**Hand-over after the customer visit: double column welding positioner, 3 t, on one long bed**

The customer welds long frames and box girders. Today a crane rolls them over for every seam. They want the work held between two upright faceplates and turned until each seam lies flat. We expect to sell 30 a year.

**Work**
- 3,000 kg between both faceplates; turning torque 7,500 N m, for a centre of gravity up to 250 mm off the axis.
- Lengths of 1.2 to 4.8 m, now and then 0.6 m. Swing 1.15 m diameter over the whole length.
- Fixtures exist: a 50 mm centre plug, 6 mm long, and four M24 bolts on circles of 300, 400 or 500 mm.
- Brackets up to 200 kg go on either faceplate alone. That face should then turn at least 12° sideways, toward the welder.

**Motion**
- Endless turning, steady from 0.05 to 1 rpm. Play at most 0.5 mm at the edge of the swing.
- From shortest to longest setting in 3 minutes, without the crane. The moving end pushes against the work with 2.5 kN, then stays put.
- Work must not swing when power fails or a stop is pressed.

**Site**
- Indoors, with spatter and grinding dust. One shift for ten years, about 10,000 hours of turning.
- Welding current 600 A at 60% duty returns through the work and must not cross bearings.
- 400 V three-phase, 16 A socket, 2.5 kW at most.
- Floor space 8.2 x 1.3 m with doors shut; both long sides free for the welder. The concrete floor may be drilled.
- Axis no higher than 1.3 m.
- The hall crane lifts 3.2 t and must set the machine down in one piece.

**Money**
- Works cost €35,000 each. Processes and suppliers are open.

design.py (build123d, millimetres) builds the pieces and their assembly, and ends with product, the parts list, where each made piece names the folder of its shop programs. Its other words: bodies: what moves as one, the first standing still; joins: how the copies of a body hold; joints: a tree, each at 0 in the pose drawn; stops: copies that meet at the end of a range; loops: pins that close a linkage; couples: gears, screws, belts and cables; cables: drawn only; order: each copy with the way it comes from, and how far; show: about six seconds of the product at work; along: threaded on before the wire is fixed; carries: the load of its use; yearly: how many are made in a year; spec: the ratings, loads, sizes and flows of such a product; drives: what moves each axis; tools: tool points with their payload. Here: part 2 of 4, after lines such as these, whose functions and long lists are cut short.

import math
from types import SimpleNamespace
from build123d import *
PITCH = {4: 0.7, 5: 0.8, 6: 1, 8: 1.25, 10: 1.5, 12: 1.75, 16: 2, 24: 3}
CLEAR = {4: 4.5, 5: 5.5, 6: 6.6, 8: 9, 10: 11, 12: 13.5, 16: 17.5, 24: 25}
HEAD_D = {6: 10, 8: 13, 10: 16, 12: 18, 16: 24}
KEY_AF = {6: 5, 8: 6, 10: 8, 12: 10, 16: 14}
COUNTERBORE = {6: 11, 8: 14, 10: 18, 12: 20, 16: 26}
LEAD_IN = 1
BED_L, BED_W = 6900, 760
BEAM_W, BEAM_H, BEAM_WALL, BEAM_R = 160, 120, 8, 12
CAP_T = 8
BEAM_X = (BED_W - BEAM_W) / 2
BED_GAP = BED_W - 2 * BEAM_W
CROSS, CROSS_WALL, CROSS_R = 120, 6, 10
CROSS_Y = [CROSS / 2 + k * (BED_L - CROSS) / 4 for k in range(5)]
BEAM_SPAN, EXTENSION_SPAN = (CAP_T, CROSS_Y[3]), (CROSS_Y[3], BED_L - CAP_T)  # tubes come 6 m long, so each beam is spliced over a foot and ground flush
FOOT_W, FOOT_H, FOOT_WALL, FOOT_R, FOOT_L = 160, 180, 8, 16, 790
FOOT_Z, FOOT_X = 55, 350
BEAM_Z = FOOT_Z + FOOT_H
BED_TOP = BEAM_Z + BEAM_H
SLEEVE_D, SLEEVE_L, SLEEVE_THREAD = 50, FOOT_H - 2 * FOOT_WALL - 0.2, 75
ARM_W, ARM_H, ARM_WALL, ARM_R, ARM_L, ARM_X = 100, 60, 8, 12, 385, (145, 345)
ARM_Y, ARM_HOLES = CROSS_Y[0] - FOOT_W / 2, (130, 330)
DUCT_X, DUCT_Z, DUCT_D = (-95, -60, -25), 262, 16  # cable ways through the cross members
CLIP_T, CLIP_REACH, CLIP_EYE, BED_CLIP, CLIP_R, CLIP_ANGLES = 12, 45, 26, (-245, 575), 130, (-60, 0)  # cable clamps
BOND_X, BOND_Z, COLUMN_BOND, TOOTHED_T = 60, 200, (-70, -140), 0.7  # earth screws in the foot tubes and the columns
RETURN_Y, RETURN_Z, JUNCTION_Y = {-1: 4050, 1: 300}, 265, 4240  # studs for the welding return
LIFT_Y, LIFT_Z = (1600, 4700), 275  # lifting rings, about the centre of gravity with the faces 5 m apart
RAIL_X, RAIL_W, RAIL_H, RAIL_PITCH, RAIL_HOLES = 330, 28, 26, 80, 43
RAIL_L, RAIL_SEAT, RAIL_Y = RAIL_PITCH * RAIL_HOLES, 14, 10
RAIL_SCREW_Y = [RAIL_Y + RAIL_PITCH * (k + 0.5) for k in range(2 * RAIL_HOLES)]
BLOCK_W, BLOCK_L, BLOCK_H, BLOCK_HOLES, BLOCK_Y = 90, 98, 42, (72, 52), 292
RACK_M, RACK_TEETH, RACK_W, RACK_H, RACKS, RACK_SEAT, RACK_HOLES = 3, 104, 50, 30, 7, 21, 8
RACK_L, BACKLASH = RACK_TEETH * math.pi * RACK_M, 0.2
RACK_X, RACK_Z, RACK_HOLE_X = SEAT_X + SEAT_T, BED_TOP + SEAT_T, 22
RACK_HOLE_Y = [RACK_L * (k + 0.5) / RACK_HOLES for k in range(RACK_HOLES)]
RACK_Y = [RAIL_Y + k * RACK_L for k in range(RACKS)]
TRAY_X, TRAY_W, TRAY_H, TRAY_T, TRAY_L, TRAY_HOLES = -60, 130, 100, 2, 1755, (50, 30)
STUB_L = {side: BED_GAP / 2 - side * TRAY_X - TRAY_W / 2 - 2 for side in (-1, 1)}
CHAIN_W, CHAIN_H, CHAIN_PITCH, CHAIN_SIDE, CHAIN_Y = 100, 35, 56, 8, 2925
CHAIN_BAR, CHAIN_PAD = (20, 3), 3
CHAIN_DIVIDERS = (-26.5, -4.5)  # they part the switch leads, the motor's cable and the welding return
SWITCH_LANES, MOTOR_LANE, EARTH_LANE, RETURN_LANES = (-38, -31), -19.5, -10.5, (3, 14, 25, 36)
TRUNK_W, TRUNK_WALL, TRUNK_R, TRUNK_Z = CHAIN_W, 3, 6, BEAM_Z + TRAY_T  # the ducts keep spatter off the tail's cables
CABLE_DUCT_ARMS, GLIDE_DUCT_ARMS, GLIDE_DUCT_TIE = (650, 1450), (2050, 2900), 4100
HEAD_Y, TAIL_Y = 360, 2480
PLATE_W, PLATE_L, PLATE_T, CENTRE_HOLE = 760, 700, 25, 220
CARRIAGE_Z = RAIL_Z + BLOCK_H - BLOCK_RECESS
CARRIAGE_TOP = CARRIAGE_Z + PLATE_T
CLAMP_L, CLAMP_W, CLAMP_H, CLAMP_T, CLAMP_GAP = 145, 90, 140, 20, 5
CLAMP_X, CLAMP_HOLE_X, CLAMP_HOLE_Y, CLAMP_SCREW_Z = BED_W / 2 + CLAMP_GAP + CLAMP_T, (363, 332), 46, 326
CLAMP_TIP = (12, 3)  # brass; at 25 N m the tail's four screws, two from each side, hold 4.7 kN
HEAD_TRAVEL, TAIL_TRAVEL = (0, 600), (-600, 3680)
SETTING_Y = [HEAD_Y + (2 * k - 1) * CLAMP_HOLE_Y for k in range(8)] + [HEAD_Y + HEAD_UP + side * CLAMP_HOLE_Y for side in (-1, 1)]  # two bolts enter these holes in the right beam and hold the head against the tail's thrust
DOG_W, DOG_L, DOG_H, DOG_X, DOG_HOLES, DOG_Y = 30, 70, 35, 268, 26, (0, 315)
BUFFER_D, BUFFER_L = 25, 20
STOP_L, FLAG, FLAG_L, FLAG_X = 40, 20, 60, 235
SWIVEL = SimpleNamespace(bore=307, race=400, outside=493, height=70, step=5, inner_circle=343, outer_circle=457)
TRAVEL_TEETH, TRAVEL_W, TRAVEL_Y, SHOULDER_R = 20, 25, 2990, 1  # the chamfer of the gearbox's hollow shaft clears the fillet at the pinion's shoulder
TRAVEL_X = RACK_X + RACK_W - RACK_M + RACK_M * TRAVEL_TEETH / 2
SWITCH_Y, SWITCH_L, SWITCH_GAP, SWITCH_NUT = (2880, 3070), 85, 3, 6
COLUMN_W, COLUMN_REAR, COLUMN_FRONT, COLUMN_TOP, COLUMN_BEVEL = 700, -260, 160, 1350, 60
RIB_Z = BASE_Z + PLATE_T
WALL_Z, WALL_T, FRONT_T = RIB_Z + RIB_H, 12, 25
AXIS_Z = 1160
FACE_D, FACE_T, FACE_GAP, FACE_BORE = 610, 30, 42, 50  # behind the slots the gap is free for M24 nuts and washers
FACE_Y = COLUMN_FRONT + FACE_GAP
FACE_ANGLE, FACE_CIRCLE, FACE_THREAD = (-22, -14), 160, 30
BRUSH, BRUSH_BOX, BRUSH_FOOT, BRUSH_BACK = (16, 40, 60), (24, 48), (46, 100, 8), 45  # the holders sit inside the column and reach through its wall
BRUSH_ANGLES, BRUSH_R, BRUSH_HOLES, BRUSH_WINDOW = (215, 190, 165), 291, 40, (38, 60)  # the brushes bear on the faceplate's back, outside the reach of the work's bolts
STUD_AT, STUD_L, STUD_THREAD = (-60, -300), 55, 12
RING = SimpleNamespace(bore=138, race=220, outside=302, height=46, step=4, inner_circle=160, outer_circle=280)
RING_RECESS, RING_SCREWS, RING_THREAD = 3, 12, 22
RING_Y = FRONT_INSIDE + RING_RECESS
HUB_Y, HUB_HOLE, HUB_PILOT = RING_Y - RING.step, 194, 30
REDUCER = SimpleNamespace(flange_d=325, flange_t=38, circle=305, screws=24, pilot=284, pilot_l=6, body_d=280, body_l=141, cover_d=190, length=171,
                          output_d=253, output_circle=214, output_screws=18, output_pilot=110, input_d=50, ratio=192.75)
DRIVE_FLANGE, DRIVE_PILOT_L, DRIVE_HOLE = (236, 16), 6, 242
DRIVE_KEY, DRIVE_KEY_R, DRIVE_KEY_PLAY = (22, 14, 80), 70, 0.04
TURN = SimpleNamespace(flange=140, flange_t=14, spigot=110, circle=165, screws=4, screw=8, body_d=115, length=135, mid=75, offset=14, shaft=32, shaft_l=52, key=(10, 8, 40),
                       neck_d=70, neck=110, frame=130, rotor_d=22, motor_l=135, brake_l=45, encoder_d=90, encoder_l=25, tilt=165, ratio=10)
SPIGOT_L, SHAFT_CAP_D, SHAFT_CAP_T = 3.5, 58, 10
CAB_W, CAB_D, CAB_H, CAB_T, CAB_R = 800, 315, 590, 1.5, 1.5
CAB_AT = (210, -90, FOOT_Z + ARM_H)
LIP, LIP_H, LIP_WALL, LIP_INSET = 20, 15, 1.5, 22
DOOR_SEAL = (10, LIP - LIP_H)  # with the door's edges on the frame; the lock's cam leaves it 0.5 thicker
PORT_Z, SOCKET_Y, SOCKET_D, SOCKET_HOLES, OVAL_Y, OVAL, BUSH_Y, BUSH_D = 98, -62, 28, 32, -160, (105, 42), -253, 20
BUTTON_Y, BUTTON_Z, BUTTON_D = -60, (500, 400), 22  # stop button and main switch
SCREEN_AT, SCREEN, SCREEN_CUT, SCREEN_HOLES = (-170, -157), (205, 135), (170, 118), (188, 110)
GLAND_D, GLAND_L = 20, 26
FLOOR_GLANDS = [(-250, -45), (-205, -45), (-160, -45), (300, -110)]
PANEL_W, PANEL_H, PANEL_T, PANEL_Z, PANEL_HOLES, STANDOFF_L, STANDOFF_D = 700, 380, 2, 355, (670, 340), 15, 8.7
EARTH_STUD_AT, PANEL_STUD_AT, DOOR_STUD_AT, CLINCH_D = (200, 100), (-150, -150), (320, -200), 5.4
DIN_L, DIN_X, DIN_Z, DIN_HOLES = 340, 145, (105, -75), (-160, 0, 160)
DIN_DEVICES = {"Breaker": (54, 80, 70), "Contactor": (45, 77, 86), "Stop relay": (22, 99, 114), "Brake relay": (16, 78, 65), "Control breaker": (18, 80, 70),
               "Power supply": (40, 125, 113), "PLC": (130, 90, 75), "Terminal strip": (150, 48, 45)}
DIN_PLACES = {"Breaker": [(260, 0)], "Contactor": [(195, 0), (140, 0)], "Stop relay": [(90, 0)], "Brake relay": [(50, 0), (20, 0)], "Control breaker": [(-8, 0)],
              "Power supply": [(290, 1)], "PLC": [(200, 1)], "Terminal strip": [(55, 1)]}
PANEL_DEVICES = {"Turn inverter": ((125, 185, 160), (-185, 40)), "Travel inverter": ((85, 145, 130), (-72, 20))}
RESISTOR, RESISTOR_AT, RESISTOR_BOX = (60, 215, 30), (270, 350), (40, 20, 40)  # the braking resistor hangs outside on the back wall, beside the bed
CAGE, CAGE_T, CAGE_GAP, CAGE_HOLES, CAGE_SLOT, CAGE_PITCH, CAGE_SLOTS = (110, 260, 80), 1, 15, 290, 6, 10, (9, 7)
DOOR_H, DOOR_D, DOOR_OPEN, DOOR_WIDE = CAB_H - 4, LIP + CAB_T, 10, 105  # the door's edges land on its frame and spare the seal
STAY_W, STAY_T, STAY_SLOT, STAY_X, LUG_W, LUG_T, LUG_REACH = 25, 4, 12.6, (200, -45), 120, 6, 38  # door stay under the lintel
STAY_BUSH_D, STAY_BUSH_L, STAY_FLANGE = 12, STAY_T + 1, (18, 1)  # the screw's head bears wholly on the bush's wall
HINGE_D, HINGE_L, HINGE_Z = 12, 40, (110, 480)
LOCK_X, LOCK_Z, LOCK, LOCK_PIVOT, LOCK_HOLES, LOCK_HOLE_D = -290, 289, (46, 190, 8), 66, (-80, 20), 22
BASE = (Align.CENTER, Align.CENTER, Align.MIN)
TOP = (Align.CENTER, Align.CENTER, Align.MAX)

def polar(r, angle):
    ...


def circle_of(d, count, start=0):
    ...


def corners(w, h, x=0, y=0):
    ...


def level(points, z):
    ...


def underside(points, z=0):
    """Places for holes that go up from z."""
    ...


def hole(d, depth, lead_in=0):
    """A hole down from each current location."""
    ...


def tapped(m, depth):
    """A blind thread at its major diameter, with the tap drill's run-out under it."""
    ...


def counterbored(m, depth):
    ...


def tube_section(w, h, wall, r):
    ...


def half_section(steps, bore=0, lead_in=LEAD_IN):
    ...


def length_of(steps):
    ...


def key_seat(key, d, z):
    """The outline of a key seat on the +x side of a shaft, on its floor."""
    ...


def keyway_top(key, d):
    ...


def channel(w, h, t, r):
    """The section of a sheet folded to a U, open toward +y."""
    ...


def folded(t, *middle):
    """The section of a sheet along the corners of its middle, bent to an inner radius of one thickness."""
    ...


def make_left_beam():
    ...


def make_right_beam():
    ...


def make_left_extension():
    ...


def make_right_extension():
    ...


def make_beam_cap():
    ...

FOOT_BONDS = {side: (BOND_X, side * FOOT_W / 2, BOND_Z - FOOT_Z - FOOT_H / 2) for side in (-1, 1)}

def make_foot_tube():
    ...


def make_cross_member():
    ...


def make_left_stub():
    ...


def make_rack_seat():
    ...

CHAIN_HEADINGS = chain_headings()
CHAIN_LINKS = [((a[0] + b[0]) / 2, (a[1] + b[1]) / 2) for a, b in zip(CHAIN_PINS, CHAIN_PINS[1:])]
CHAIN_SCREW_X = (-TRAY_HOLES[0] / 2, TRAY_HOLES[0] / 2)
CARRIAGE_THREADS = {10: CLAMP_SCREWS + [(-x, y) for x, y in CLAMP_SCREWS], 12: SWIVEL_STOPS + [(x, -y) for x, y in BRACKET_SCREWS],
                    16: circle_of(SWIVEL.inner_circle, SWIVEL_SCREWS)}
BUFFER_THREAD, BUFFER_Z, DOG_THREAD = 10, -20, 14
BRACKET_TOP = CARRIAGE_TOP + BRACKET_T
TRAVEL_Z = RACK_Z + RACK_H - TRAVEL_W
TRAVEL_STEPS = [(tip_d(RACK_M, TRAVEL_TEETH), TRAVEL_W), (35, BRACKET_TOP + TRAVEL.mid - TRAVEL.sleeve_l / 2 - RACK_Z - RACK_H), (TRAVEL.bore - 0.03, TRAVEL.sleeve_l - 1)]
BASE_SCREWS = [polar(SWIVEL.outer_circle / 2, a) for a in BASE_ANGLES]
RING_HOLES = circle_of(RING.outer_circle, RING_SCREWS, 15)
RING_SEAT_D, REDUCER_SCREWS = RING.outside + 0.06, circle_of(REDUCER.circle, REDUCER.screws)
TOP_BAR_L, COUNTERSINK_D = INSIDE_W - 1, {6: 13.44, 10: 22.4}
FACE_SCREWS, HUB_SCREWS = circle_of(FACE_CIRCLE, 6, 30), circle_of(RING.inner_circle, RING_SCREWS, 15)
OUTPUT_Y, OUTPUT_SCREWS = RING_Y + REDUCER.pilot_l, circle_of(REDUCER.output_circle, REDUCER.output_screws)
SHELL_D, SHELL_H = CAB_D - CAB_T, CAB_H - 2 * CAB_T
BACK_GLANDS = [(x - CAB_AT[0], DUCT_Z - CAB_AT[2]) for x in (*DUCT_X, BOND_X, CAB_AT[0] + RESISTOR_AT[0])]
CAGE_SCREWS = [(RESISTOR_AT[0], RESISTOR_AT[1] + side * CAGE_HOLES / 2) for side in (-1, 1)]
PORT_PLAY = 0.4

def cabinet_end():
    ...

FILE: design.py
def cabinet_top_blank():
    with BuildSketch() as blank:
        add(cabinet_end())
        with Locations(SCREEN_AT):
            Rectangle(*SCREEN_CUT, mode=Mode.SUBTRACT)
            with Locations(*corners(*SCREEN_HOLES)):
                Circle(CLEAR[4] / 2, mode=Mode.SUBTRACT)
    return blank.sketch


def make_cabinet_top():
    with BuildPart() as part:
        extrude(cabinet_top_blank(), CAB_T)
    return part.part


CABINET_SCREWS = [(x - CAB_AT[0], ARM_Y - y - CAB_AT[1]) for x in ARM_X for y in ARM_HOLES]


def cabinet_floor_blank():
    with BuildSketch() as blank:
        add(cabinet_end())
        for d, places in ((CLEAR[8], CABINET_SCREWS), (GLAND_D + PORT_PLAY, FLOOR_GLANDS)):
            with Locations(*places):
                Circle(d / 2, mode=Mode.SUBTRACT)
    return blank.sketch


def make_cabinet_floor():
    with BuildPart() as part:
        extrude(cabinet_floor_blank(), CAB_T)
    return part.part


SILL_L, JAMB_L = CAB_W - 2 * LIP_INSET - LIP, CAB_H - 2 * LIP_INSET - LIP  # along their middles


def door_frame_blank():
    with BuildSketch() as blank:
        Rectangle(CAB_W, CAB_H)
        Rectangle(SILL_L - LIP, JAMB_L - LIP, mode=Mode.SUBTRACT)
    return blank.sketch


def make_door_frame():
    with BuildPart() as part:
        extrude(door_frame_blank(), CAB_T)
    return part.part


def door_lip(length):
    """A length of flat tube, mitred at both ends; its long side is +y."""
    with BuildPart() as part:
        extrude(Plane.YZ * tube_section(LIP, LIP_H, LIP_WALL, 2 * LIP_WALL), (length + LIP) / 2, both=True)
        with BuildSketch():
            Polygon((LIP - length / 2, -LIP), (length / 2 - LIP, -LIP), (length / 2 + LIP, LIP), (-length / 2 - LIP, LIP), align=None)
        extrude(amount=LIP, both=True, mode=Mode.INTERSECT)
    return part.part


def make_door_sill():
    return door_lip(SILL_L)


def make_door_jamb():
    return door_lip(JAMB_L)


LOCK_Y = LOCK_Z - CAB_H / 2
DOOR_HOLES = [(LOCK_HOLE_D, [(LOCK_X, LOCK_Y + LOCK_PIVOT)]), (CLEAR[4], [(LOCK_X, LOCK_Y + y) for y in LOCK_HOLES]), (6, [DOOR_STUD_AT])]
DOOR_NOTCH = CAB_R + CAB_T + 0.5


def make_door():
    """A tray with four flanges toward -z; its face is z = 0."""
    with BuildPart() as part:
        extrude(Plane((0, 0, 0), x_dir=(1, 0, 0), z_dir=(0, 1, 0)) * channel(CAB_W, DOOR_D, CAB_T, CAB_R), DOOR_H / 2 - DOOR_NOTCH, both=True)
        extrude(Plane((0, 0, 0), x_dir=(0, -1, 0), z_dir=(1, 0, 0)) * channel(DOOR_H, DOOR_D, CAB_T, CAB_R), CAB_W / 2 - DOOR_NOTCH, both=True)
        for d, places in DOOR_HOLES:
            with Locations(*places):
                hole(d, CAB_T)
    return part.part


def make_door_seal():
    """It is glued inside the door, over the middle of the lips."""
    w, t = DOOR_SEAL
    with BuildPart() as part:
        with BuildSketch(Plane.XY.offset(-CAB_T)):
            Rectangle(SILL_L + w, JAMB_L + w)
            Rectangle(SILL_L - w, JAMB_L - w, mode=Mode.SUBTRACT)
        extrude(amount=-t)
    return part.part


HINGE_OFF, HINGE_LEAF = HINGE_D / 2 + 1, 16
HINGE_AT = (CAB_W / 2 + HINGE_OFF, -CAB_D - CAB_T / 2)
LUG_Y = (-CAB_D - LIP, -CAB_D - LIP + 2)  # one is welded to the door, the other under the lintel


def stay_pins(angle):
    """The stay's pins on door and lintel, with the door opened so far."""
    on_door, on_lintel = (Vector(x, y + LUG_REACH) for x, y in zip(STAY_X, LUG_Y))
    return Vector(HINGE_AT) + (on_door - Vector(HINGE_AT)).rotate(Axis.Z, angle), on_lintel


def stay_span(angle):
    on_door, on_lintel = stay_pins(angle)
    return (on_lintel - on_door).length


def door_stay_blank():
    near, far = stay_span(0) - 3, stay_span(DOOR_WIDE) - (STAY_SLOT - STAY_BUSH_D) / 2
    with BuildSketch() as blank:
        SlotCenterPoint((far / 2, 0), (0, 0), STAY_W)
        Circle(STAY_SLOT / 2, mode=Mode.SUBTRACT)
        SlotCenterPoint(((near + far) / 2, 0), (far, 0), STAY_SLOT, mode=Mode.SUBTRACT)
    return blank.sketch


def make_door_stay():
    with BuildPart() as part:
        extrude(door_stay_blank(), STAY_T)
    return part.part


def stay_lug_blank():
    """Its long edge spreads the stay's pull over the door's sheet."""
    with BuildSketch() as blank:
        half = [(LUG_W / 2, 0), (LUG_W / 2, 10), (STAY_W / 2, LUG_REACH + STAY_W / 2)]
        Polygon(*half, *[(-x, y) for x, y in reversed(half)], align=None)
        fillet(blank.vertices().filter_by_position(Axis.Y, 1, LUG_W), 5)
    return blank.sketch


def make_stay_lug():
    with BuildPart() as part:
        extrude(stay_lug_blank(), LUG_T)
        with Locations((0, LUG_REACH, LUG_T)):
            hole(6, LUG_T)
    return part.part


DIN_SCREWS = [(DIN_X + x, z) for z in DIN_Z for x in DIN_HOLES]
DEVICE_SCREWS = [(x, z + side * (size[1] / 2 + 8)) for size, (x, z) in PANEL_DEVICES.values() for side in (-1, 1)]


def mounting_plate_blank():
    with BuildSketch() as blank:
        RectangleRounded(PANEL_W, PANEL_H, 6)
        for d, places in ((CLEAR[6], corners(*PANEL_HOLES)), (CLINCH_D, DIN_SCREWS + DEVICE_SCREWS), (6, [PANEL_STUD_AT])):
            with Locations(*places):
                Circle(d / 2, mode=Mode.SUBTRACT)
    return blank.sketch


def make_mounting_plate():
    with BuildPart() as part:
        extrude(mounting_plate_blank(), PANEL_T)
    return part.part


# ======== Standard parts, to their catalogue sizes
def make_cap_screw(m, length):
    head, tip = HEAD_D[m] / 2, 0.6
    with BuildPart() as part:
        with BuildSketch(Plane.XZ):
            Polygon((0, -length), (m / 2 - tip, -length), (m / 2, tip - length), (m / 2, 0), (head, 0), (head, 0.9 * m), (head - 0.09 * m, m), (0, m), align=None)
        revolve(axis=Axis.Z)
        with BuildSketch(Plane.XY.offset(m)):
            RegularPolygon(KEY_AF[m] / 2, 6, major_radius=False)
        extrude(amount=-0.55 * m, mode=Mode.SUBTRACT)
    return part.part


def make_button_screw(m, length):
    head, high, key = {4: (3.8, 2.2, 2.5), 6: (5.25, 3.3, 4)}[m]
    with BuildPart() as part:
        with BuildSketch(Plane.XZ):
            Polygon((0, -length), (m / 2 - 0.5, -length), (m / 2, 0.5 - length), (m / 2, 0), (head, 0), (head, 0.15 * high),
                    (0.9 * head, 0.4 * high), (0.65 * key, high), (0, high), align=None)
        revolve(axis=Axis.Z)
        with BuildSketch(Plane.XY.offset(high)):
            RegularPolygon(key / 2, 6, major_radius=False)
        extrude(amount=-0.6 * high, mode=Mode.SUBTRACT)
    return part.part


def make_countersunk_screw(m, length):
    head = COUNTERSINK_D[m] / 2
    with BuildPart() as part:
        with BuildSketch(Plane.XZ):
            Polygon((0, -length), (0.4 * m, -length), (m / 2, 0.1 * m - length), (m / 2, m / 2 - head), (head, 0), (0, 0), align=None)
        revolve(axis=Axis.Z)
        with BuildSketch():
            RegularPolygon({6: 2, 10: 3}[m], 6, major_radius=False)
        extrude(amount=-0.44 * m, mode=Mode.SUBTRACT)
    return part.part


def make_hex_bolt(m, length):
    across, high = {12: (18, 7.5), 16: (24, 10)}[m]
    with BuildPart() as part:
        Cylinder(m / 2, length, align=TOP)
        chamfer(part.edges().sort_by(Axis.Z)[0], 0.6)
        with BuildSketch():
            RegularPolygon(across / 2, 6, major_radius=False)
        extrude(amount=high)
    return part.part


SET_SCREW_L = CLAMP_T + CLAMP_GAP


def make_set_screw():
    with BuildPart() as part:
        Cylinder(8, SET_SCREW_L - CLAMP_TIP[1], align=TOP)
        chamfer(part.edges().sort_by(Axis.Z)[0], 0.6)
        Cylinder(CLAMP_TIP[0] / 2, SET_SCREW_L, align=TOP)
        with BuildSketch():
            RegularPolygon(4, 6, major_radius=False)
        extrude(amount=-9, mode=Mode.SUBTRACT)
    return part.part


def make_washer(bore, outside, t):
    with BuildPart() as part:
        Cylinder(outside / 2, t, align=BASE)
        Cylinder(bore / 2, t, align=BASE, mode=Mode.SUBTRACT)
    return part.part


def make_nut(m, across, t):
    with BuildPart() as part:
        with BuildSketch():
            RegularPolygon(across / 2, 6, major_radius=False)
            Circle(m / 2, mode=Mode.SUBTRACT)
        extrude(amount=t)
    return part.part


def make_clinch_nut():
    with BuildPart() as part:
        Cylinder(3.95, 2, align=BASE)
        Cylinder(CLINCH_D / 2, 0.9, align=TOP)
        Cylinder(2, 4, mode=Mode.SUBTRACT)
    return part.part


def make_stay_bush():
    with BuildPart() as part:
        Cylinder(STAY_BUSH_D / 2, STAY_BUSH_L, align=BASE)
        with Locations((0, 0, STAY_BUSH_L)):
            Cylinder(STAY_FLANGE[0] / 2, STAY_FLANGE[1], align=BASE)
        Cylinder(3.1, 3 * STAY_BUSH_L, mode=Mode.SUBTRACT)
    return part.part


def make_drive_key():
    with BuildPart() as part:
        with BuildSketch():
            SlotOverall(DRIVE_KEY[2], DRIVE_KEY[0])
        extrude(amount=DRIVE_KEY[1])
    return part.part


def grease_nipple():
    with BuildPart() as nipple:
        revolve(half_section([(9, 4), (4, 2), (6.5, 4)], lead_in=0.8), Axis.Z)
        Cylinder(3, 2, align=TOP)
    return nipple.part


def make_stud():
    with BuildPart() as part:
        Cylinder(3, 20, align=BASE)
    return part.part


def make_key(key, d):
    """A parallel key where it lies in a shaft on the z axis."""
    with BuildPart() as part:
        extrude(key_seat(key, d, 0), key[1])
    return part.part


def rail_section(play=0):
    with BuildSketch(Plane.XZ) as section:
        Rectangle(RAIL_W + 2 * play, RAIL_H + play, align=(Align.CENTER, Align.MIN))
        for side in (-1, 1):
            flank, waist = side * (RAIL_W / 2 + play), side * (RAIL_W / 2 - 3 + play)
            Polygon(*[(flank, 8 + play), (flank, 20 - play), (waist, 17 - play), (waist, 11 + play)][::side], align=None, mode=Mode.SUBTRACT)
    return section.sketch


def make_rail():
    with BuildPart() as part:
        extrude(rail_section(), RAIL_L, dir=(0, 1, 0))
        with Locations(*[(0, y - RAIL_Y, RAIL_H) for y in RAIL_SCREW_Y[:RAIL_HOLES]]):
            hole(CLEAR[8], RAIL_H)
            hole(COUNTERBORE[8], RAIL_H - RAIL_SEAT)
    return part.part


BLOCK_FLANGE = 16


def make_guide_block():
    nipple = grease_nipple()
    with BuildPart() as part:
        with Locations((0, 0, BLOCK_H)):
            Box(BLOCK_W, 70, BLOCK_FLANGE, align=TOP)
            Box(62, 70, BLOCK_H - 6, align=TOP)
        with Locations((0, 0, BLOCK_H - 2)):
            Box(60, BLOCK_L, BLOCK_H - 8, align=TOP)  # end caps and wipers
        with Locations(Location((0, -BLOCK_L / 2, BLOCK_H - 9), (90, 0, 0))):
            add(nipple)
        extrude(rail_section(0.04), BLOCK_L, both=True, mode=Mode.SUBTRACT)
        with Locations(*level(corners(*BLOCK_HOLES), BLOCK_H)):
            hole(10, BLOCK_FLANGE)
    return part.part


def make_rack():
    """Seven lengths, butted so that the pitch runs on, and drawn as one"""
    pitch, slope, line = math.pi * RACK_M, math.tan(math.radians(20)), RACK_W - RACK_M
    half_gap = lambda x: pitch / 4 + BACKLASH / 2 + (x - line) * slope
    root = line - 1.25 * RACK_M
    tooth = [(root, half_gap(root)), (RACK_W, half_gap(RACK_W)), (RACK_W, pitch - half_gap(RACK_W)), (root, pitch - half_gap(root))]
    with BuildPart() as part:
        with BuildSketch():
            Polygon((0, 0), (root, 0), *[(x, y + k * pitch) for k in range(RACKS * RACK_TEETH) for x, y in tooth], (root, RACKS * RACK_L), (0, RACKS * RACK_L), align=None)
        extrude(amount=RACK_H)
        with Locations(*[(RACK_HOLE_X, y + dy - RAIL_Y, RACK_H) for y in RACK_Y for dy in RACK_HOLE_Y]):
            counterbored(8, RACK_H)
    return part.part


def chain_frame():
    """The inner cheeks at -y carry the pins, the outer ones at +y the eyes."""
    reach, out, split = CHAIN_PITCH / 2, CHAIN_W / 2, (CHAIN_W - CHAIN_SIDE) / 2
    with BuildPart() as part:
        Box(CHAIN_W, CHAIN_BAR[0], CHAIN_H)
        Box(CHAIN_W - 2 * CHAIN_SIDE, CHAIN_BAR[0], CHAIN_H - 2 * CHAIN_BAR[1], mode=Mode.SUBTRACT)
        for end, x0, x1 in ((-1, out - CHAIN_SIDE, split - 0.1), (1, split + 0.1, out)):
            with BuildSketch(Plane.YZ.offset(x0), Plane.YZ.offset(-x1)):
                with Locations((end * reach / 2, 0)):
                    Rectangle(reach, CHAIN_H)
                with Locations((end * reach, 0)):
                    Circle(CHAIN_H / 2)
            extrude(amount=x1 - x0)
        with Locations(*[Location((side * out, -reach, 0), (0, side * 90, 0)) for side in (-1, 1)]):
            Cylinder(6, CHAIN_SIDE, align=TOP)
        with Locations(Location((out, reach, 0), (0, 90, 0))):
            hole(12.2, CHAIN_W)
    return part.part


def make_chain_link():
    with BuildPart() as part:
        add(chain_frame())
        with Locations(*[(x, 0) for x in CHAIN_DIVIDERS]):
            Box(2, CHAIN_BAR[0], CHAIN_H)
    return part.part


def make_chain_end(pad, way):
    """Each cable is tied to a tooth of the comb on its open side."""
    with BuildPart() as part:
        add(chain_frame())
        with Locations((0, 0, CHAIN_H / 2 + pad)):
            Box(CHAIN_W, CHAIN_BAR[0], pad + 7, align=TOP)
            with Locations(*[(x, 0) for x in CHAIN_SCREW_X]):
                hole(6, pad + 7)
        with Locations(*[(x, way * CHAIN_BAR[0], CHAIN_H / 2) for x in (*SWITCH_LANES, MOTOR_LANE, EARTH_LANE, *RETURN_LANES)]):
            Box(4, CHAIN_BAR[0], CHAIN_BAR[1], align=TOP)
    return part.part


def slewing_ring(ring, outer, low):
    r, rib, top, mid = ring.race / 2, 6, low + ring.height - ring.step, ring.height / 2
    play, edge, c = (0, ring.outside / 2, -LEAD_IN) if outer else (0.04, ring.bore / 2, LEAD_IN)
    with BuildSketch(Plane.XZ) as section:
        Polygon((edge, low + LEAD_IN), (edge + c, low), (r - play, low), (r - play, mid - rib + play), (r + rib - play, mid - rib + play), (r + rib - play, mid + rib - play),
                (r - play, mid + rib - play), (r - play, top), (edge + c, top), (edge, top - LEAD_IN), align=None)
    return section.sketch


def make_swivel_inner_ring():
    top = SWIVEL.height - SWIVEL.step
    with BuildPart() as part:
        revolve(slewing_ring(SWIVEL, False, 0), Axis.Z)
        with Locations(*level(CARRIAGE_THREADS[16], top)):
            counterbored(16, top)
    return part.part


def make_swivel_outer_ring():
    nipple = grease_nipple()
    with BuildPart() as part:
        revolve(slewing_ring(SWIVEL, True, SWIVEL.step), Axis.Z)
        with Locations(*level(BASE_SCREWS, SWIVEL.height)):
            hole(16, 32)
        with Locations(Rot(0, 0, 40) * Location((SWIVEL.outside / 2, 0, SWIVEL.height / 2), (0, 90, 0))):
            add(nipple)
    return part.part


def make_main_inner_ring():
    with BuildPart() as part:
        revolve(slewing_ring(RING, False, RING.step), Axis.Z)
        with Locations(*level(HUB_SCREWS, RING.height)):
            hole(CLEAR[12], RING.height)
    return part.part


def make_main_outer_ring():
    nipple = grease_nipple()
    with BuildPart() as part:
        revolve(slewing_ring(RING, True, 0), Axis.Z)
        with Locations(*level(RING_HOLES, RING.height)):
            hole(CLEAR[12], RING.height)
        with Locations(Location((0, RING.outside / 2, RING.height / 2), (-90, 0, 0))):
            add(nipple)
    return part.part


def make_buffer():
    with BuildPart() as part:
        Cylinder(BUFFER_D / 2, BUFFER_L, align=BASE)
        fillet(part.edges().sort_by(Axis.Z)[-1], 3)
        Cylinder(4, BUFFER_THREAD - 2, align=TOP)
    return part.part


def make_proximity_switch():
    with BuildPart() as part:
        Cylinder(6, SWITCH_L, align=BASE)
    return part.part


def make_cable_clamp():
    with BuildPart() as part:
        with BuildSketch():
            SlotCenterPoint((0, CLIP_REACH / 2), (0, 0), 16)
            with Locations((0, CLIP_REACH)):
                Circle(CLIP_EYE / 2 + 5)
                Circle(CLIP_EYE / 2, mode=Mode.SUBTRACT)
            Circle(CLEAR[6] / 2, mode=Mode.SUBTRACT)
        extrude(amount=CLIP_T)
    return part.part


def make_bush(d, bore, wall):
    """A snap-in cable bush with its flange on z = 0 and a lip behind the wall."""
    with BuildPart() as part:
        Cylinder(d / 2 + 3, 2, align=BASE)
        Cylinder(d / 2, wall, align=TOP)
        with Locations((0, 0, -wall)):
            Cone(d / 2 - 0.5, d / 2 + 0.7, 2, align=TOP)
        Cylinder(bore / 2, 2 * wall + 4, mode=Mode.SUBTRACT)
    return part.part


def make_return_stud():
    with BuildPart() as part:
        Cylinder(4, 10, align=TOP)
        with BuildSketch():
            RegularPolygon(15, 6, major_radius=False)
        extrude(amount=30)
        Cylinder(5, STUD_L, align=BASE)
        with BuildSketch(Plane.XY.offset(STUD_L - 15)):
            RegularPolygon(8, 6, major_radius=False)
        extrude(amount=8)
    return part.part


def make_lifting_ring():
    """A swivel ring for the crane's slings; z = 0 is its seat, and its bow hangs toward +x."""
    with BuildPart() as part:
        Cylinder(24, 30, align=BASE)
        Cylinder(12, 36, align=TOP)
        with BuildSketch(Plane.XY.offset(12)):
            with Locations((31, 0)):
                RectangleRounded(110, 72, 34)
                RectangleRounded(82, 44, 20, mode=Mode.SUBTRACT)
        extrude(amount=14)
    return part.part


BRUSH_TIP = -FRONT_T - FACE_GAP


def make_brush_holder():
    """Its foot stands on the wall's inner face at z = 0, and its box ends 3 short of the faceplate."""
    with BuildPart() as part:
        Box(*BRUSH_FOOT, align=BASE)
        with Locations((0, 0, BRUSH_BACK)):
            Box(*BRUSH_BOX, BRUSH_BACK - BRUSH_TIP - 3, align=TOP)
        with Locations((0, 0, BRUSH_TIP)):
            Box(*BRUSH, align=BASE, mode=Mode.SUBTRACT)
        with Locations((0, -BRUSH_HOLES, BRUSH_FOOT[2]), (0, BRUSH_HOLES, BRUSH_FOOT[2])):
            hole(CLEAR[6], BRUSH_FOOT[2])
    return part.part


def make_brush():
    with BuildPart() as part:
        with Locations((0, 0, BRUSH_TIP)):
            Box(*BRUSH, align=BASE)
    return part.part


# ======== Reducer; z = 0 is the seat of its flange, and its input points to +z
GEARBOX_SCREWS, GEARBOX_THREAD = circle_of(TURN.circle, TURN.screws, 45), 15
INPUT_TOP, CARRIER_TOP = REDUCER.length - SPIGOT_L - 1, REDUCER.body_l - 6
INPUT_RIB_D, INPUT_RIB_W, INPUT_RIB_Z = 60, 12, 150


def carrier_steps(play=0):
    d = REDUCER.output_d + play
    return [(d, 20 - play), (d + 12, 12 + 2 * play), (d, CARRIER_TOP + REDUCER.pilot_l - 32)]


def make_reducer_case():
    r = REDUCER
    steps = [(r.pilot - 0.03, r.pilot_l), (r.flange_d, r.flange_t), (r.body_d, r.body_l - r.flange_t), (r.cover_d, r.length - r.body_l)]
    with BuildPart() as part:
        revolve(Pos(0, 0, -r.pilot_l) * half_section(steps, lead_in=0.5), Axis.Z)
        z = -r.pilot_l
        for d, length in carrier_steps(0.08):
            with Locations((0, 0, z)):
                Cylinder(d / 2, length, align=BASE, mode=Mode.SUBTRACT)
            z += length
        with Locations((0, 0, r.length)):
            hole(TURN.spigot, r.length - INPUT_TOP, 0.5)
            hole(r.input_d + 0.08, r.length)
        with Locations((0, 0, INPUT_RIB_Z)):
            Cylinder(INPUT_RIB_D / 2 + 0.04, INPUT_RIB_W + 0.08, mode=Mode.SUBTRACT)
        with Locations(*level(REDUCER_SCREWS, r.flange_t)):
            hole(CLEAR[12], r.flange_t)
        with Locations(*level(GEARBOX_SCREWS, r.length)):
            tapped(TURN.screw, GEARBOX_THREAD)
    return part.part


def make_reducer_output():
    """Its face is z = 0, and its carrier lies toward -z."""
    with BuildPart() as part:
        revolve(Rot(180, 0, 0) * half_section(carrier_steps(), REDUCER.input_d + 2), Axis.Z)
        Cylinder(REDUCER.input_d / 2 + 3, 30, align=TOP)
        hole(REDUCER.output_pilot, DRIVE_PILOT_L + 2, 0.5)
        with Locations(*OUTPUT_SCREWS):
            tapped(12, RING_THREAD)
    return part.part


def make_reducer_input():
    with BuildPart() as part:
        with Locations((0, 0, INPUT_RIB_Z)):
            Cylinder(INPUT_RIB_D / 2, INPUT_RIB_W)
        with Locations((0, 0, INPUT_TOP)):
            Cylinder(REDUCER.input_d / 2, 90, align=TOP)
            hole(TURN.shaft, TURN.shaft_l, LEAD_IN)
            Box(keyway_top(TURN.key, TURN.shaft), TURN.key[0], TURN.shaft_l, align=(Align.MIN, Align.CENTER, Align.MAX), mode=Mode.SUBTRACT)
    return part.part


# ======== Turn gearmotor; z = 0 is the face of the output flange. Motor, brake and encoder are built along their own axis
SERVO_AXIS = Location((0, TURN.offset, TURN.mid), (0, -90, 0))
BRAKE_FROM, ENCODER_FROM = TURN.neck + TURN.motor_l, TURN.neck + TURN.motor_l + TURN.brake_l
CROWN_R, CROWN_T, CROWN_Z, INPUT_KEY_Z = 46, 12, TURN.mid + TURN.rotor_d / 2 + 1, -TURN.shaft_l + TURN.key[2] / 2 + 3
SERVO_PLUG_D, SERVO_PLUG_L, SERVO_SOCKET_L = 26, 55, 55
SERVO_PLUG_AT = (0, TURN.frame / 2 + SERVO_SOCKET_L, TURN.neck + 10)


def servo_frame():
    with BuildSketch() as frame:
        Rectangle(TURN.frame, TURN.frame)
        chamfer(frame.vertices(), 18)
    return frame.sketch


def make_turn_gearbox():
    t = TURN
    with BuildPart() as part:
        with BuildSketch():
            RectangleRounded(t.flange, t.flange, 8)
        extrude(amount=t.flange_t)
        Cylinder(t.spigot / 2 - 0.02, SPIGOT_L, align=TOP)
        Cylinder(t.body_d / 2, t.length, align=BASE)
        with Locations(SERVO_AXIS):
            Cylinder(t.neck_d / 2, t.neck, align=BASE)
        with Locations(SERVO_AXIS * Pos(0, 0, t.neck)):
            Box(t.frame, t.frame, 12, align=TOP)
            hole(t.rotor_d + 0.1, t.neck)
        with Locations((0, 0, CROWN_Z + CROWN_T + 2)):
            hole(2 * CROWN_R + 4, CROWN_T + t.rotor_d + 6)
        with Locations((0, 0, t.length - 10)):
            hole(t.shaft + 0.08, t.length)
        with Locations(*level(GEARBOX_SCREWS, t.flange_t)):
            hole(CLEAR[t.screw], t.flange_t)
    return part.part


def make_turn_crown_wheel():
    with BuildPart() as part:
        revolve(Pos(0, 0, -TURN.shaft_l) * half_section([(TURN.shaft - 0.03, TURN.shaft_l + CROWN_Z), (2 * CROWN_R, CROWN_T), (TURN.shaft, 20)]), Axis.Z)
        extrude(key_seat(TURN.key, TURN.shaft, INPUT_KEY_Z), TURN.key[1], mode=Mode.SUBTRACT)
    return part.part


def make_turn_motor():
    with BuildPart() as part:
        extrude(Plane.XY.offset(TURN.neck) * servo_frame(), TURN.motor_l)
        with Locations((0, 0, TURN.neck)):
            Box(TURN.frame, TURN.frame, 12, align=BASE)
        with Locations((0, 0, BRAKE_FROM)):
            hole(TURN.rotor_d + 0.1, TURN.motor_l)
        with Locations((0, 0, TURN.neck + TURN.motor_l / 2)):
            Cylinder(TURN.frame / 4 + 0.5, 0.7 * TURN.motor_l, mode=Mode.SUBTRACT)
    return part.part


def make_turn_rotor():
    with BuildPart() as part:
        with Locations((0, 0, TURN.shaft / 2 + 4)):
            Cylinder(TURN.rotor_d / 2, ENCODER_FROM - TURN.shaft / 2 + 8, align=BASE)
        with Locations((0, 0, TURN.neck + TURN.motor_l / 2)):
            Cylinder(TURN.frame / 4, 0.6 * TURN.motor_l)
        with Locations((0, 0, BRAKE_FROM + 15)):
            Cylinder(0.35 * TURN.frame, 8)  # brake disc
    return part.part


def make_turn_brake():
    with BuildPart() as part:
        extrude(Plane.XY.offset(BRAKE_FROM) * servo_frame(), TURN.brake_l)
        with Locations((0, 0, ENCODER_FROM)):
            hole(TURN.rotor_d + 2, TURN.brake_l)
        with Locations((0, 0, BRAKE_FROM + 15)):
            Cylinder(0.35 * TURN.frame + 1, 8.6, mode=Mode.SUBTRACT)
    return part.part


def make_turn_encoder():
    with BuildPart() as part:
        revolve(Pos(0, 0, ENCODER_FROM) * half_section([(TURN.encoder_d, TURN.encoder_l)], lead_in=3), Axis.Z)
        with Locations((0, 0, ENCODER_FROM)):
            Cylinder(TURN.rotor_d / 2 + 0.05, 15, align=BASE, mode=Mode.SUBTRACT)
    return part.part


def make_turn_plug():
    """The keyed, angled plug under the motor."""
    with BuildPart() as part:
        with Locations(SERVO_PLUG_AT):
            Cylinder(SERVO_PLUG_D / 2, SERVO_PLUG_L, align=BASE)
        with Locations((0, TURN.frame / 2, SERVO_PLUG_AT[2] + SERVO_PLUG_L)):
            Box(SERVO_PLUG_D - 4, SERVO_SOCKET_L, SERVO_PLUG_D, align=(Align.CENTER, Align.MIN, Align.MAX))
    return part.part


# ======== Travel gearmotor; z = 0 is the face of the output flange, and the motor points to -y
def worm_axis(g, along=0):
    return Location((g.hand * g.centres, -along, g.mid), (90, 0, 0))


def worm_r(g):
    return round(0.19 * g.centres)


def rotor_shaft_d(g):
    return round(g.motor_d / 8)


def make_gearbox(g):
    with BuildPart() as part:
        Cylinder(g.flange_d / 2, g.flange_t, align=BASE)
        Cylinder(g.spigot / 2 - 0.02, SPIGOT_L, align=TOP)
        Cylinder(0.34 * g.flange_d, g.mid, align=BASE)
        with BuildSketch(Plane.XY.offset(g.mid)):
            with Locations((g.hand * 0.17 * g.half, 0)):
                RectangleRounded(2.34 * g.half, 2 * g.half, 0.2 * g.half)
        extrude(amount=g.width / 2, both=True)
        with BuildSketch(Plane.XY.offset(g.mid + g.width / 2)):  # cooling ribs
            with GridLocations(0, 0.3 * g.half, 1, 6):
                with Locations((g.hand * 0.98 * g.half, 0)):
                    Rectangle(0.55 * g.half, 0.15 * g.half)
        extrude(amount=-6, mode=Mode.SUBTRACT)
        with Locations(worm_axis(g, g.half - 1)):
            Cylinder(0.3 * g.motor_d, g.neck - g.half + 1, align=BASE)
        with Locations(worm_axis(g, g.neck)):
            Cylinder(0.4 * g.motor_d, 10, align=TOP)
            hole(rotor_shaft_d(g) + 0.1, g.neck + 0.8 * g.half)
        with Locations(worm_axis(g)):
            Cylinder(worm_r(g) + 2, g.centres + 4, mode=Mode.SUBTRACT)
        with Locations((0, 0, g.mid)):
            Cylinder(g.centres - worm_r(g) + 3, 0.5 * g.width, mode=Mode.SUBTRACT)
            Cylinder(g.sleeve_d / 2 + 0.04, 3 * g.mid, mode=Mode.SUBTRACT)
        with Locations(*level(circle_of(g.circle, g.screws, 180 / g.screws), g.flange_t)):
            hole(g.screw, g.flange_t)
    return part.part


def make_worm_wheel(g):
    with BuildPart() as part:
        with Locations((0, 0, g.mid)):
            Cylinder(g.sleeve_d / 2, g.sleeve_l)
            Cylinder(g.centres - worm_r(g) - 1, 0.3 * g.width)
            Cylinder(g.bore / 2, g.sleeve_l, mode=Mode.SUBTRACT)
            chamfer(part.edges().filter_by(GeomType.CIRCLE).group_by(SortBy.RADIUS)[0], SHOULDER_R)
            Box(keyway_top(g.key, g.bore), g.key[0], g.sleeve_l, align=(Align.MIN, Align.CENTER, Align.CENTER), mode=Mode.SUBTRACT)
    return part.part


MOTOR_PLUG_L = 30


def terminal_box(g):
    """Its middle and its size, in the frame of the worm's axis."""
    return (0, g.box * (g.motor_d / 2 + 15), g.neck + 0.8 * g.motor_l), (0.5 * g.motor_d, 50, 0.5 * g.motor_d)


def make_motor(g):
    r = g.motor_d / 2
    with BuildPart() as part:
        with Locations((0, 0, g.neck)):
            Cylinder(0.8 * r, g.motor_l, align=BASE)
        with BuildSketch(Plane.XY.offset(g.neck + 20)):  # cooling fins
            with PolarLocations(0.88 * r - 1, 24):
                Rectangle(0.24 * r + 1, 4)
        extrude(amount=g.motor_l - 50)
        with Locations((0, 0, g.neck + g.motor_l)):
            Cylinder(r, 30, align=TOP)
            hole(rotor_shaft_d(g) + 0.1, g.motor_l)
        with Locations(terminal_box(g)[0]):
            Box(*terminal_box(g)[1])
            Cylinder(13, g.motor_d / 4 + MOTOR_PLUG_L, align=BASE, rotation=(0, -90 * g.box, 0))  # keyed plug
        with Locations((0, 0, g.neck + g.motor_l / 2)):
            Cylinder(r / 2 + 0.5, 0.6 * g.motor_l, mode=Mode.SUBTRACT)
    return part.part


def make_rotor(g):
    with BuildPart() as part:
        with Locations((0, 0, -0.8 * g.half + 1)):
            Cylinder(rotor_shaft_d(g) / 2, 0.8 * g.half + g.neck + g.motor_l + g.brake_l - 2, align=BASE)
        Cylinder(worm_r(g), g.centres)
        with Locations((0, 0, g.neck + g.motor_l / 2)):
            Cylinder(g.motor_d / 4, 0.5 * g.motor_l)
        with Locations((0, 0, g.neck + g.motor_l + 15)):
            Cylinder(0.35 * g.brake_d, 8)  # brake disc
    return part.part


def make_brake(g):
    with BuildPart() as part:
        revolve(half_section([(g.brake_d, g.brake_l)], rotor_shaft_d(g) + 2, 3), Axis.Z)
        with Locations((0, 0, 15)):
            Cylinder(0.35 * g.brake_d + 1, 8.6, mode=Mode.SUBTRACT)
    return part.part


# ======== Cabinet fittings; z = 0 is the face that they sit on
def make_din_rail():
    with BuildPart() as part:
        with BuildSketch(Plane.YZ):
            Polygon((0, 0), (13.5, 0), (13.5, 6.5), (17.5, 6.5), (17.5, 7.5), (12.5, 7.5), (12.5, 1), (0, 1), align=None)  # EN 60715, 35 x 7.5
            mirror(about=Plane.YZ)
        extrude(amount=DIN_L / 2, both=True)
        with Locations(*[(x, 0, 1) for x in DIN_HOLES]):
            hole(CLEAR[4], 1)
    return part.part

def make_din_device(name):
    w, h, d = DIN_DEVICES[name]
    with BuildPart() as part:
        with BuildSketch(Plane.YZ):
            Polygon((0, 7.5), (17.5, 7.5), (17.5, 6.5), (15, 6.5), (15, 3), (h / 2, 3), (h / 2, 0.7 * d), (0.3 * h, 0.7 * d), (0.3 * h, d), (0, d), align=None)
            mirror(about=Plane.YZ)
        extrude(amount=w / 2, both=True)
        with BuildSketch(Plane.XY.offset(0.7 * d)):  # terminal screws
            with GridLocations(14, 0.8 * h, max(int(w // 15), 1), 2):
                Circle(3)
        extrude(amount=-5, mode=Mode.SUBTRACT)
    return part.part


def make_panel_device(name):
    w, h, d = PANEL_DEVICES[name][0]
    with BuildPart() as part:
        Box(w, h, d, align=BASE)
        chamfer(part.edges().group_by(Axis.Z)[-1], 4)
        Box(w - 10, h + 30, 2, align=BASE)
        with Locations((0, h / 2 + 8, 2), (0, -h / 2 - 8, 2)):
            hole(CLEAR[4], 2)
        with BuildSketch(Plane.XY.offset(d)):
            with Locations((0, h / 5)):
                Rectangle(w / 2, h / 3)
        extrude(amount=-2, mode=Mode.SUBTRACT)
    return part.part


CAGE_MID, RESISTOR_BOX_X = CAGE_GAP + CAGE[2] / 2, (CAGE[0] - RESISTOR_BOX[0]) / 2


def make_braking_resistor():
    """The element stands on ceramic posts in a slotted touch guard, which a strap holds clear of the wall; the terminal box is on +y."""
    (w, h, d), foot, back = CAGE, CAGE_T / 2, CAGE_GAP - CAGE_T / 2
    knee, toe = CAGE_HOLES / 2 - 20, CAGE_HOLES / 2 + 10
    with BuildPart() as part:
        with Locations((0, 0, CAGE_MID)):
            Box(w, h, d)
            Box(w - 2 * CAGE_T, h - 2 * CAGE_T, d - 2 * CAGE_T, mode=Mode.SUBTRACT)
            with GridLocations(CAGE_PITCH, 0, CAGE_SLOTS[0], 1):
                Box(CAGE_SLOT, h, d - CAGE_PITCH, mode=Mode.SUBTRACT)
            with GridLocations(0, h / 4, 1, 4):
                with GridLocations(CAGE_PITCH, 0, CAGE_SLOTS[0], 1):
                    Box(CAGE_SLOT, h / 4 - CAGE_PITCH, d, align=BASE, mode=Mode.SUBTRACT)
                with Locations(*[(0, 0, CAGE_PITCH * (k - CAGE_SLOTS[1] // 2)) for k in range(CAGE_SLOTS[1])]):
                    Box(w, h / 4 - CAGE_PITCH, CAGE_SLOT, mode=Mode.SUBTRACT)
            Box(*RESISTOR)
            with GridLocations(0, h / 2, 1, 2):
                Cylinder(6, d / 2, align=TOP)
        with Locations((RESISTOR_BOX_X, h / 2, CAGE_MID)):
            Box(*RESISTOR_BOX, align=(Align.CENTER, Align.MIN, Align.CENTER))
        extrude(Plane.YZ * folded(CAGE_T, (-toe, foot), (-knee, foot), (-knee, back), (knee, back), (knee, foot), (toe, foot)), RESISTOR[0] / 2, both=True)
        with Locations(*[(0, side * CAGE_HOLES / 2, CAGE_T) for side in (-1, 1)]):
            hole(CLEAR[4], CAGE_T)
    return part.part


SCREEN_T, SCREEN_DEPTH, SCREEN_STUD, SCREEN_GLASS, SCREEN_GLASS_AT = 6, 40, 10, (135, 85), (15, 8)


def make_touchscreen():
    with BuildPart() as part:
        with BuildSketch():
            RectangleRounded(*SCREEN, 6)
        extrude(amount=SCREEN_T)
        chamfer(part.edges().group_by(Axis.Z)[-1], 2)
        Box(SCREEN_CUT[0] - 1, SCREEN_CUT[1] - 1, SCREEN_DEPTH, align=TOP)
        with Locations(*corners(*SCREEN_HOLES)):
            Cylinder(2, SCREEN_STUD, align=TOP)
        with Locations((*SCREEN_GLASS_AT, SCREEN_T)):
            Box(*SCREEN_GLASS, 2, align=TOP, mode=Mode.SUBTRACT)
    return part.part


def make_screen_glass():
    with BuildPart() as part:
        Box(*SCREEN_GLASS, 1.5, align=BASE)
    return part.part


def make_cable_gland():
    with BuildPart() as part:
        Cylinder(GLAND_D / 2, 10, align=TOP)
        with BuildSketch():
            RegularPolygon(12, 6, major_radius=False)
        extrude(amount=5)
        revolve(half_section([(20, 8), (25, GLAND_L - 8)], lead_in=3), Axis.Z)
        with Locations((0, 0, GLAND_L)):
            hole(13, GLAND_L + 10)
    return part.part


BUTTON_DEPTH = 55


def make_panel_switch(mushroom):
    with BuildPart() as part:
        Cylinder(BUTTON_D / 2, BUTTON_DEPTH, align=TOP)
        if mushroom:
            revolve(half_section([(30, 8), (20, 10), (40, 14)], lead_in=3), Axis.Z)
        else:
            Box(48, 48, 8, align=BASE)
            Box(10, 44, 30, align=BASE)
    return part.part


PLUG_STEPS = [(38, 24), (31, 36), (34, 8), (24, 14)]
SOCKET_T, SOCKET_L = 3, 15


def make_pendant_socket():
    with BuildPart() as part:
        with BuildSketch():
            RectangleRounded(SOCKET_HOLES + 10, SOCKET_HOLES + 10, 4)
            with Locations(*corners(SOCKET_HOLES, SOCKET_HOLES)):
                Circle(CLEAR[4] / 2, mode=Mode.SUBTRACT)
        extrude(amount=SOCKET_T)
        Cylinder(SOCKET_D / 2, 2 * SOCKET_L)
    return part.part


def make_pendant_plug():
    with BuildPart() as part:
        revolve(half_section(PLUG_STEPS, lead_in=1.5), Axis.Z)
        Cylinder(SOCKET_D / 2, 8, align=BASE, mode=Mode.SUBTRACT)
    return part.part


def make_grommet(length, width, rim):
    """A blind grommet for a slot or a round hole."""
    outline = lambda grow: SlotOverall(length + 2 * grow, width + 2 * grow) if length > width else Circle(width / 2 + grow)
    with BuildPart() as part:
        for grow, z, t in ((rim, 0, rim), (0, -CAB_T, CAB_T), (0.7, -CAB_T - 3, 3)):
            with BuildSketch(Plane.XY.offset(z)):
                outline(grow)
            extrude(amount=t)
        with BuildSketch(Plane.XY.offset(1)):
            outline(-4)
        extrude(amount=rim, mode=Mode.SUBTRACT)
        fillet(part.edges().group_by(Axis.Z)[-1], 0.45 * rim)
    return part.part


def make_hinge_half(upper):
    """The lower half carries the pin; the leaves lie on x = -HINGE_OFF."""
    with BuildPart() as part:
        Cylinder(HINGE_D / 2, HINGE_L, align=BASE if upper else TOP)
        with Locations((-HINGE_OFF, -1 if upper else 1)):
            Box(3, HINGE_LEAF, HINGE_L, align=(Align.MIN, Align.MAX if upper else Align.MIN, Align.MIN if upper else Align.MAX))
        Cylinder(3.05 if upper else 3, 26 if upper else 25, align=BASE, mode=Mode.SUBTRACT if upper else Mode.ADD)
    return part.part


LOCK_KEY_Y, CAM_Z, CAM_T = -60, -LIP - 2 * CAB_T - 0.5, 3


def make_lock_body():
    with BuildPart() as part:
        with BuildSketch():
            RectangleRounded(*LOCK[:2], 5)
        extrude(amount=LOCK[2])
        with Locations((0, 5, LOCK[2])):
            Box(30, LOCK[1] - 30, 1.5, align=TOP, mode=Mode.SUBTRACT)  # the lever's bed
        with Locations((0, LOCK_PIVOT)):
            Cylinder(LOCK_HOLE_D / 2 - 0.2, -CAM_Z - 0.1, align=TOP)
            Cylinder(6.05, -2 * CAM_Z, mode=Mode.SUBTRACT)
        with Locations((0, LOCK_KEY_Y)):
            Cylinder(9, LOCK[2] + 3, align=BASE)
        with Locations(*underside([(0, y) for y in LOCK_HOLES])):
            hole(4, 5.5)
    return part.part


def make_lock_lever():
    with BuildPart() as part:
        with BuildSketch(Plane.XY.offset(LOCK[2] - 1.4)):
            RectangleRounded(26, 22, 4)
        extrude(amount=105)
        with Locations((0, 0, CAM_Z)):
            Cylinder(6, LOCK[2] - CAM_Z, align=BASE)
            Cylinder(3, 12, align=BASE, mode=Mode.SUBTRACT)
    return part.part


def make_lock_cam():
    with BuildPart() as part:
        with BuildSketch():
            SlotCenterPoint((0, -36), (0, 0), 20)
            Circle(CLEAR[6] / 2, mode=Mode.SUBTRACT)
        extrude(amount=-CAM_T)
    return part.part


def make_keys():
    """One key in the lock, and its spare on a ring."""
    with BuildPart() as part:
        with BuildSketch(Plane.YZ):
            for y, z, r, eye in ((0, 24, 12, 4), (-16, 32, 12, 10), (-36, 32, 12, 4)):
                with Locations((y, z)):
                    Circle(r)
                    Circle(eye, mode=Mode.SUBTRACT)
            Rectangle(7, 14, align=(Align.CENTER, Align.MIN))
            with Locations((-62, 32)):
                Rectangle(32, 7)
        extrude(amount=1, both=True)
    return part.part


PENDANT, MAINS_PLUG = (80, 220, 60), [(22, 25), (56, 70), (44, 35)]


def make_pendant():
    with BuildPart() as part:
        Box(*PENDANT, align=(Align.CENTER, Align.MIN, Align.MIN))
        fillet(part.edges().filter_by(Axis.Z), 10)
        for y, d, h in ((35, 24, 16), (80, 26, 6), (120, 26, 6), (175, 40, 22)):  # speed, both directions, stop
            with Locations((0, y, PENDANT[2])):
                Cylinder(d / 2, h, align=BASE)
    return part.part


def make_mains_plug():
    with BuildPart() as part:
        revolve(half_section(MAINS_PLUG, lead_in=3), Axis.Z)
    return part.part


# ======== Places
BACK, FORE, DOWN = Rot(90, 0, 0), Rot(-90, 0, 0), Rot(180, 0, 0)  # a piece's z points to -y, +y, -z
LEFT, RIGHT = Rot(0, -90, 0), Rot(0, 90, 0)
HEAD, TAIL = Pos(0, HEAD_Y), Pos(0, TAIL_Y) * Rot(0, 0, 180)
COLUMNS, STATION_Y = (HEAD, TAIL), (HEAD_Y, TAIL_Y)
TABLES = [column * Pos(0, 0, AXIS_Z) * Rot(0, angle, 0) for column, angle in zip(COLUMNS, FACE_ANGLE)]
HUB, OUTPUT = TABLES[1] * Pos(0, HUB_Y) * FORE, TABLES[0] * Pos(0, OUTPUT_Y) * FORE
FACES = [table * Pos(0, FACE_Y) * FORE for table in TABLES]


def upright(y, angle=0):
    """A place on a column's main axis at y, facing its rear."""
    return Pos(0, y, AXIS_Z) * BACK * Rot(0, 0, angle)


def world(place, x=0, y=0, z=0):
    return tuple(round(v, 3) for v in (place * Pos(x, y, z)).position)


WALLS = [column * upright(COLUMN_FRONT) for column in COLUMNS]
HOLDERS = [wall * Rot(0, 0, angle) * Pos(BRUSH_R, 0, FRONT_T) for wall in WALLS for angle in BRUSH_ANGLES]
MAIN_RING, REDUCER_AT = TAIL * upright(RING_Y), HEAD * upright(RING_Y, TURN.tilt)
TURN_BOX = REDUCER_AT * Pos(0, 0, REDUCER.length)
SERVO = TURN_BOX * SERVO_AXIS
TRAVEL_BOX = Pos(TRAVEL_X, TRAVEL_Y, BRACKET_TOP) * Rot(0, 0, 90)
TRAVEL_SHAFT = Pos(TRAVEL_X, TRAVEL_Y) * Rot(0, 0, 180 + math.degrees((TRAVEL_Y - RAIL_Y) / (RACK_M * TRAVEL_TEETH / 2)) % 360)
SHAFT_END = TRAVEL_SHAFT * Pos(0, 0, TRAVEL_Z + length_of(TRAVEL_STEPS) + 1)
BRACKET = Pos(0, TAIL_Y + PLATE_L / 2, CARRIAGE_TOP)
DOGS = [Pos(DOG_X, y + dy, CARRIAGE_Z) for y, dy in zip(STATION_Y, DOG_Y)]
DOG_REACH = DOG_L / 2 + BUFFER_L + STOP_L / 2
STOP_Y = [HEAD_Y + HEAD_TRAVEL[0] - DOG_REACH, HEAD_Y + HEAD_TRAVEL[1] + DOG_REACH, TAIL_Y + DOG_Y[1] + TAIL_TRAVEL[0] - DOG_REACH]
FLAG_Y = [SWITCH_Y[0] + TAIL_TRAVEL[0] - 10, SWITCH_Y[1] + TAIL_TRAVEL[1] + 10]
SWITCH_Z = BED_TOP + FLAG + SWITCH_GAP
BED_STUDS = [Pos(side * BED_W / 2, RETURN_Y[side], RETURN_Z) * Rot(0, side * 90, 0) for side in (1, -1)]
JUNCTION = Pos(-BED_GAP / 2, JUNCTION_Y, RETURN_Z) * RIGHT
LIFTS = [Pos(side * (BED_GAP / 2 + SLEEVE_L), y, LIFT_Z) * Rot(0, side * 90, 0) * Rot(0, 0, 90 - side * 90) for side in (-1, 1) for y in LIFT_Y]
DUCT_MOUTHS = [Pos(x, y + side * CROSS / 2, DUCT_Z) * Rot(-side * 90, 0, 0) for side in (-1, 1) for y in CROSS_Y[:2] for x in DUCT_X]
CLIPS = [column * Pos(*polar(CLIP_R, a), RIB_Z) * Rot(0, 0, a + 90) for column in COLUMNS for a in CLIP_ANGLES] + [Pos(*BED_CLIP, BEAM_Z) * Rot(0, 0, 90) * DOWN]
BONDS = ([column * Pos(*COLUMN_BOND, RIB_Z) for column in COLUMNS]
         + [Pos(0, CROSS_Y[foot], FOOT_Z + FOOT_H / 2) * Pos(*FOOT_BONDS[side]) * Rot(-side * 90, 0, 0) for foot, side in ((0, -1), (0, 1), (1, 1))])
SETTING_BOLTS = [Pos(CLAMP_X, y, CLAMP_SCREW_Z) * RIGHT for y in SETTING_Y[:2]]
CLAMP_SIDES = [Pos(0, y) for y in STATION_Y] + [HEAD * Rot(0, 0, 180), TAIL]
CLAMP_SETS = [CLAMP_SIDES[n] * Pos(-CLAMP_X - back, side * CLAMP_HOLE_Y, CLAMP_SCREW_Z) * LEFT for n, back in ((0, 0), (1, PITCH[16]), (3, PITCH[16])) for side in (-1, 1)]
DUCT_ARMS = [Pos(TRAY_X, y, TRUNK_Z) for y in CABLE_DUCT_ARMS + GLIDE_DUCT_ARMS]
TRAY_PORT = (JUNCTION_Y, RETURN_Z)
CHAIN = [Pos(TRAY_X, *at) * Rot(heading, 0, 0) for at, heading in zip(CHAIN_LINKS, CHAIN_HEADINGS)]
CABINET = Pos(*CAB_AT)
PANEL = CABINET * Pos(0, -STANDOFF_L, PANEL_Z) * BACK
FRAME = CABINET * Pos(0, -SHELL_D, CAB_H / 2) * BACK
HINGES = [CABINET * Pos(*HINGE_AT, z) for z in HINGE_Z]
DOOR = CABINET * Pos(*HINGE_AT) * Rot(0, 0, DOOR_OPEN) * Pos(-HINGE_AT[0], -HINGE_AT[1] - CAB_D - LIP - CAB_T, CAB_H / 2) * BACK
LOCK_AT = DOOR * Pos(LOCK_X, LOCK_Y)
LEFT_WALL = CABINET * Plane((-CAB_W / 2, 0, 0), x_dir=(0, 1, 0), z_dir=(-1, 0, 0)).location  # x is the cabinet's y, y points down
BUTTONS = [CABINET * Pos(CAB_W / 2, BUTTON_Y, z) * RIGHT for z in BUTTON_Z]
GLANDS = [CABINET * Pos(x, y) * DOWN for x, y in FLOOR_GLANDS] + [CABINET * Pos(x, 0, z) * FORE for x, z in BACK_GLANDS]
CAGE_AT, *CAGE_FEET = [CABINET * Pos(x, 0, z) * FORE for x, z in (RESISTOR_AT, *CAGE_SCREWS)]
EARTH_STUDS = [CABINET * Pos(EARTH_STUD_AT[0], 0, EARTH_STUD_AT[1]) * BACK, PANEL * Pos(*PANEL_STUD_AT), DOOR * Pos(*DOOR_STUD_AT) * DOWN]
EARTH_SEATS = [stud * Pos(0, 0, t) for stud, t in zip(EARTH_STUDS, (CAB_T, PANEL_T, CAB_T))]
LINTEL_Z = CAB_H - LIP_INSET - LIP
LUG_Z = (LINTEL_Z - 2 * LUG_T - STAY_BUSH_L, LINTEL_Z - LUG_T)
STAY_Z, STAY_PINS = LUG_Z[1] - (STAY_BUSH_L + STAY_T) / 2, stay_pins(DOOR_OPEN)
STAY_WAY = (STAY_PINS[1] - STAY_PINS[0]).normalized()
STAY_ENDS = [CABINET * Pos(pin.X, pin.Y) * Rot(0, 0, angle) for pin, angle in zip(STAY_PINS, (DOOR_OPEN, 0))]
STAY_BUSHES = [STAY_ENDS[0] * Pos(0, 0, LUG_Z[0] + LUG_T), STAY_ENDS[1] * Pos(0, 0, LUG_Z[1]) * DOWN]
SCREEN_PLACE = CABINET * Pos(*SCREEN_AT, CAB_H)


def on_both_beams(places):
    """Rail strips, with their shoulders inward."""
    return [Pos(side * RAIL_X, y, BED_TOP) * Rot(0, 0, 90 - side * 90) for side in (-1, 1) for y in places]


def on_rail(name):
    return [PANEL * Pos(x, DIN_Z[row], PANEL_T) * shape for shape in [make_din_device(name)] for x, row in DIN_PLACES[name]]


def at_each(places, shape):
    return [place * shape for place in places]


def pattern(places, points, z, turn=Location()):
    return [place * Pos(x, y, z) * turn for place in places for x, y in points]


if __name__ == "__main__":
    HERE = [Location()]
    rack_seat = make_rack_seat()
    assembly = Compound(children=[
        Pos(-BEAM_X, CAP_T, BEAM_Z + BEAM_H / 2) * make_left_beam(),  # Left beam-1
        Pos(BEAM_X, CAP_T, BEAM_Z + BEAM_H / 2) * make_right_beam(),  # Right beam-1
        Pos(-BEAM_X, EXTENSION_SPAN[0], BEAM_Z + BEAM_H / 2) * make_left_extension(),  # Left extension-1
        Pos(BEAM_X, EXTENSION_SPAN[0], BEAM_Z + BEAM_H / 2) * make_right_extension(),  # Right extension-1
        *at_each([Pos(side * BEAM_X, y, BEAM_Z + BEAM_H / 2) * BACK for y in (CAP_T, BED_L) for side in (-1, 1)], make_beam_cap()),  # Beam cap
        *at_each([Pos(0, y, FOOT_Z + FOOT_H / 2) for y in CROSS_Y], make_foot_tube()),  # Foot tube
        *at_each([Pos(0, y, BEAM_Z + CROSS / 2) for y in CROSS_Y[:2]], make_cross_member()),  # Cross member
        *at_each([Pos((STUB_L[-1] - BED_GAP) / 2, y, BEAM_Z + CROSS / 2) for y in CROSS_Y[2:]], make_left_stub()),  # Left stub
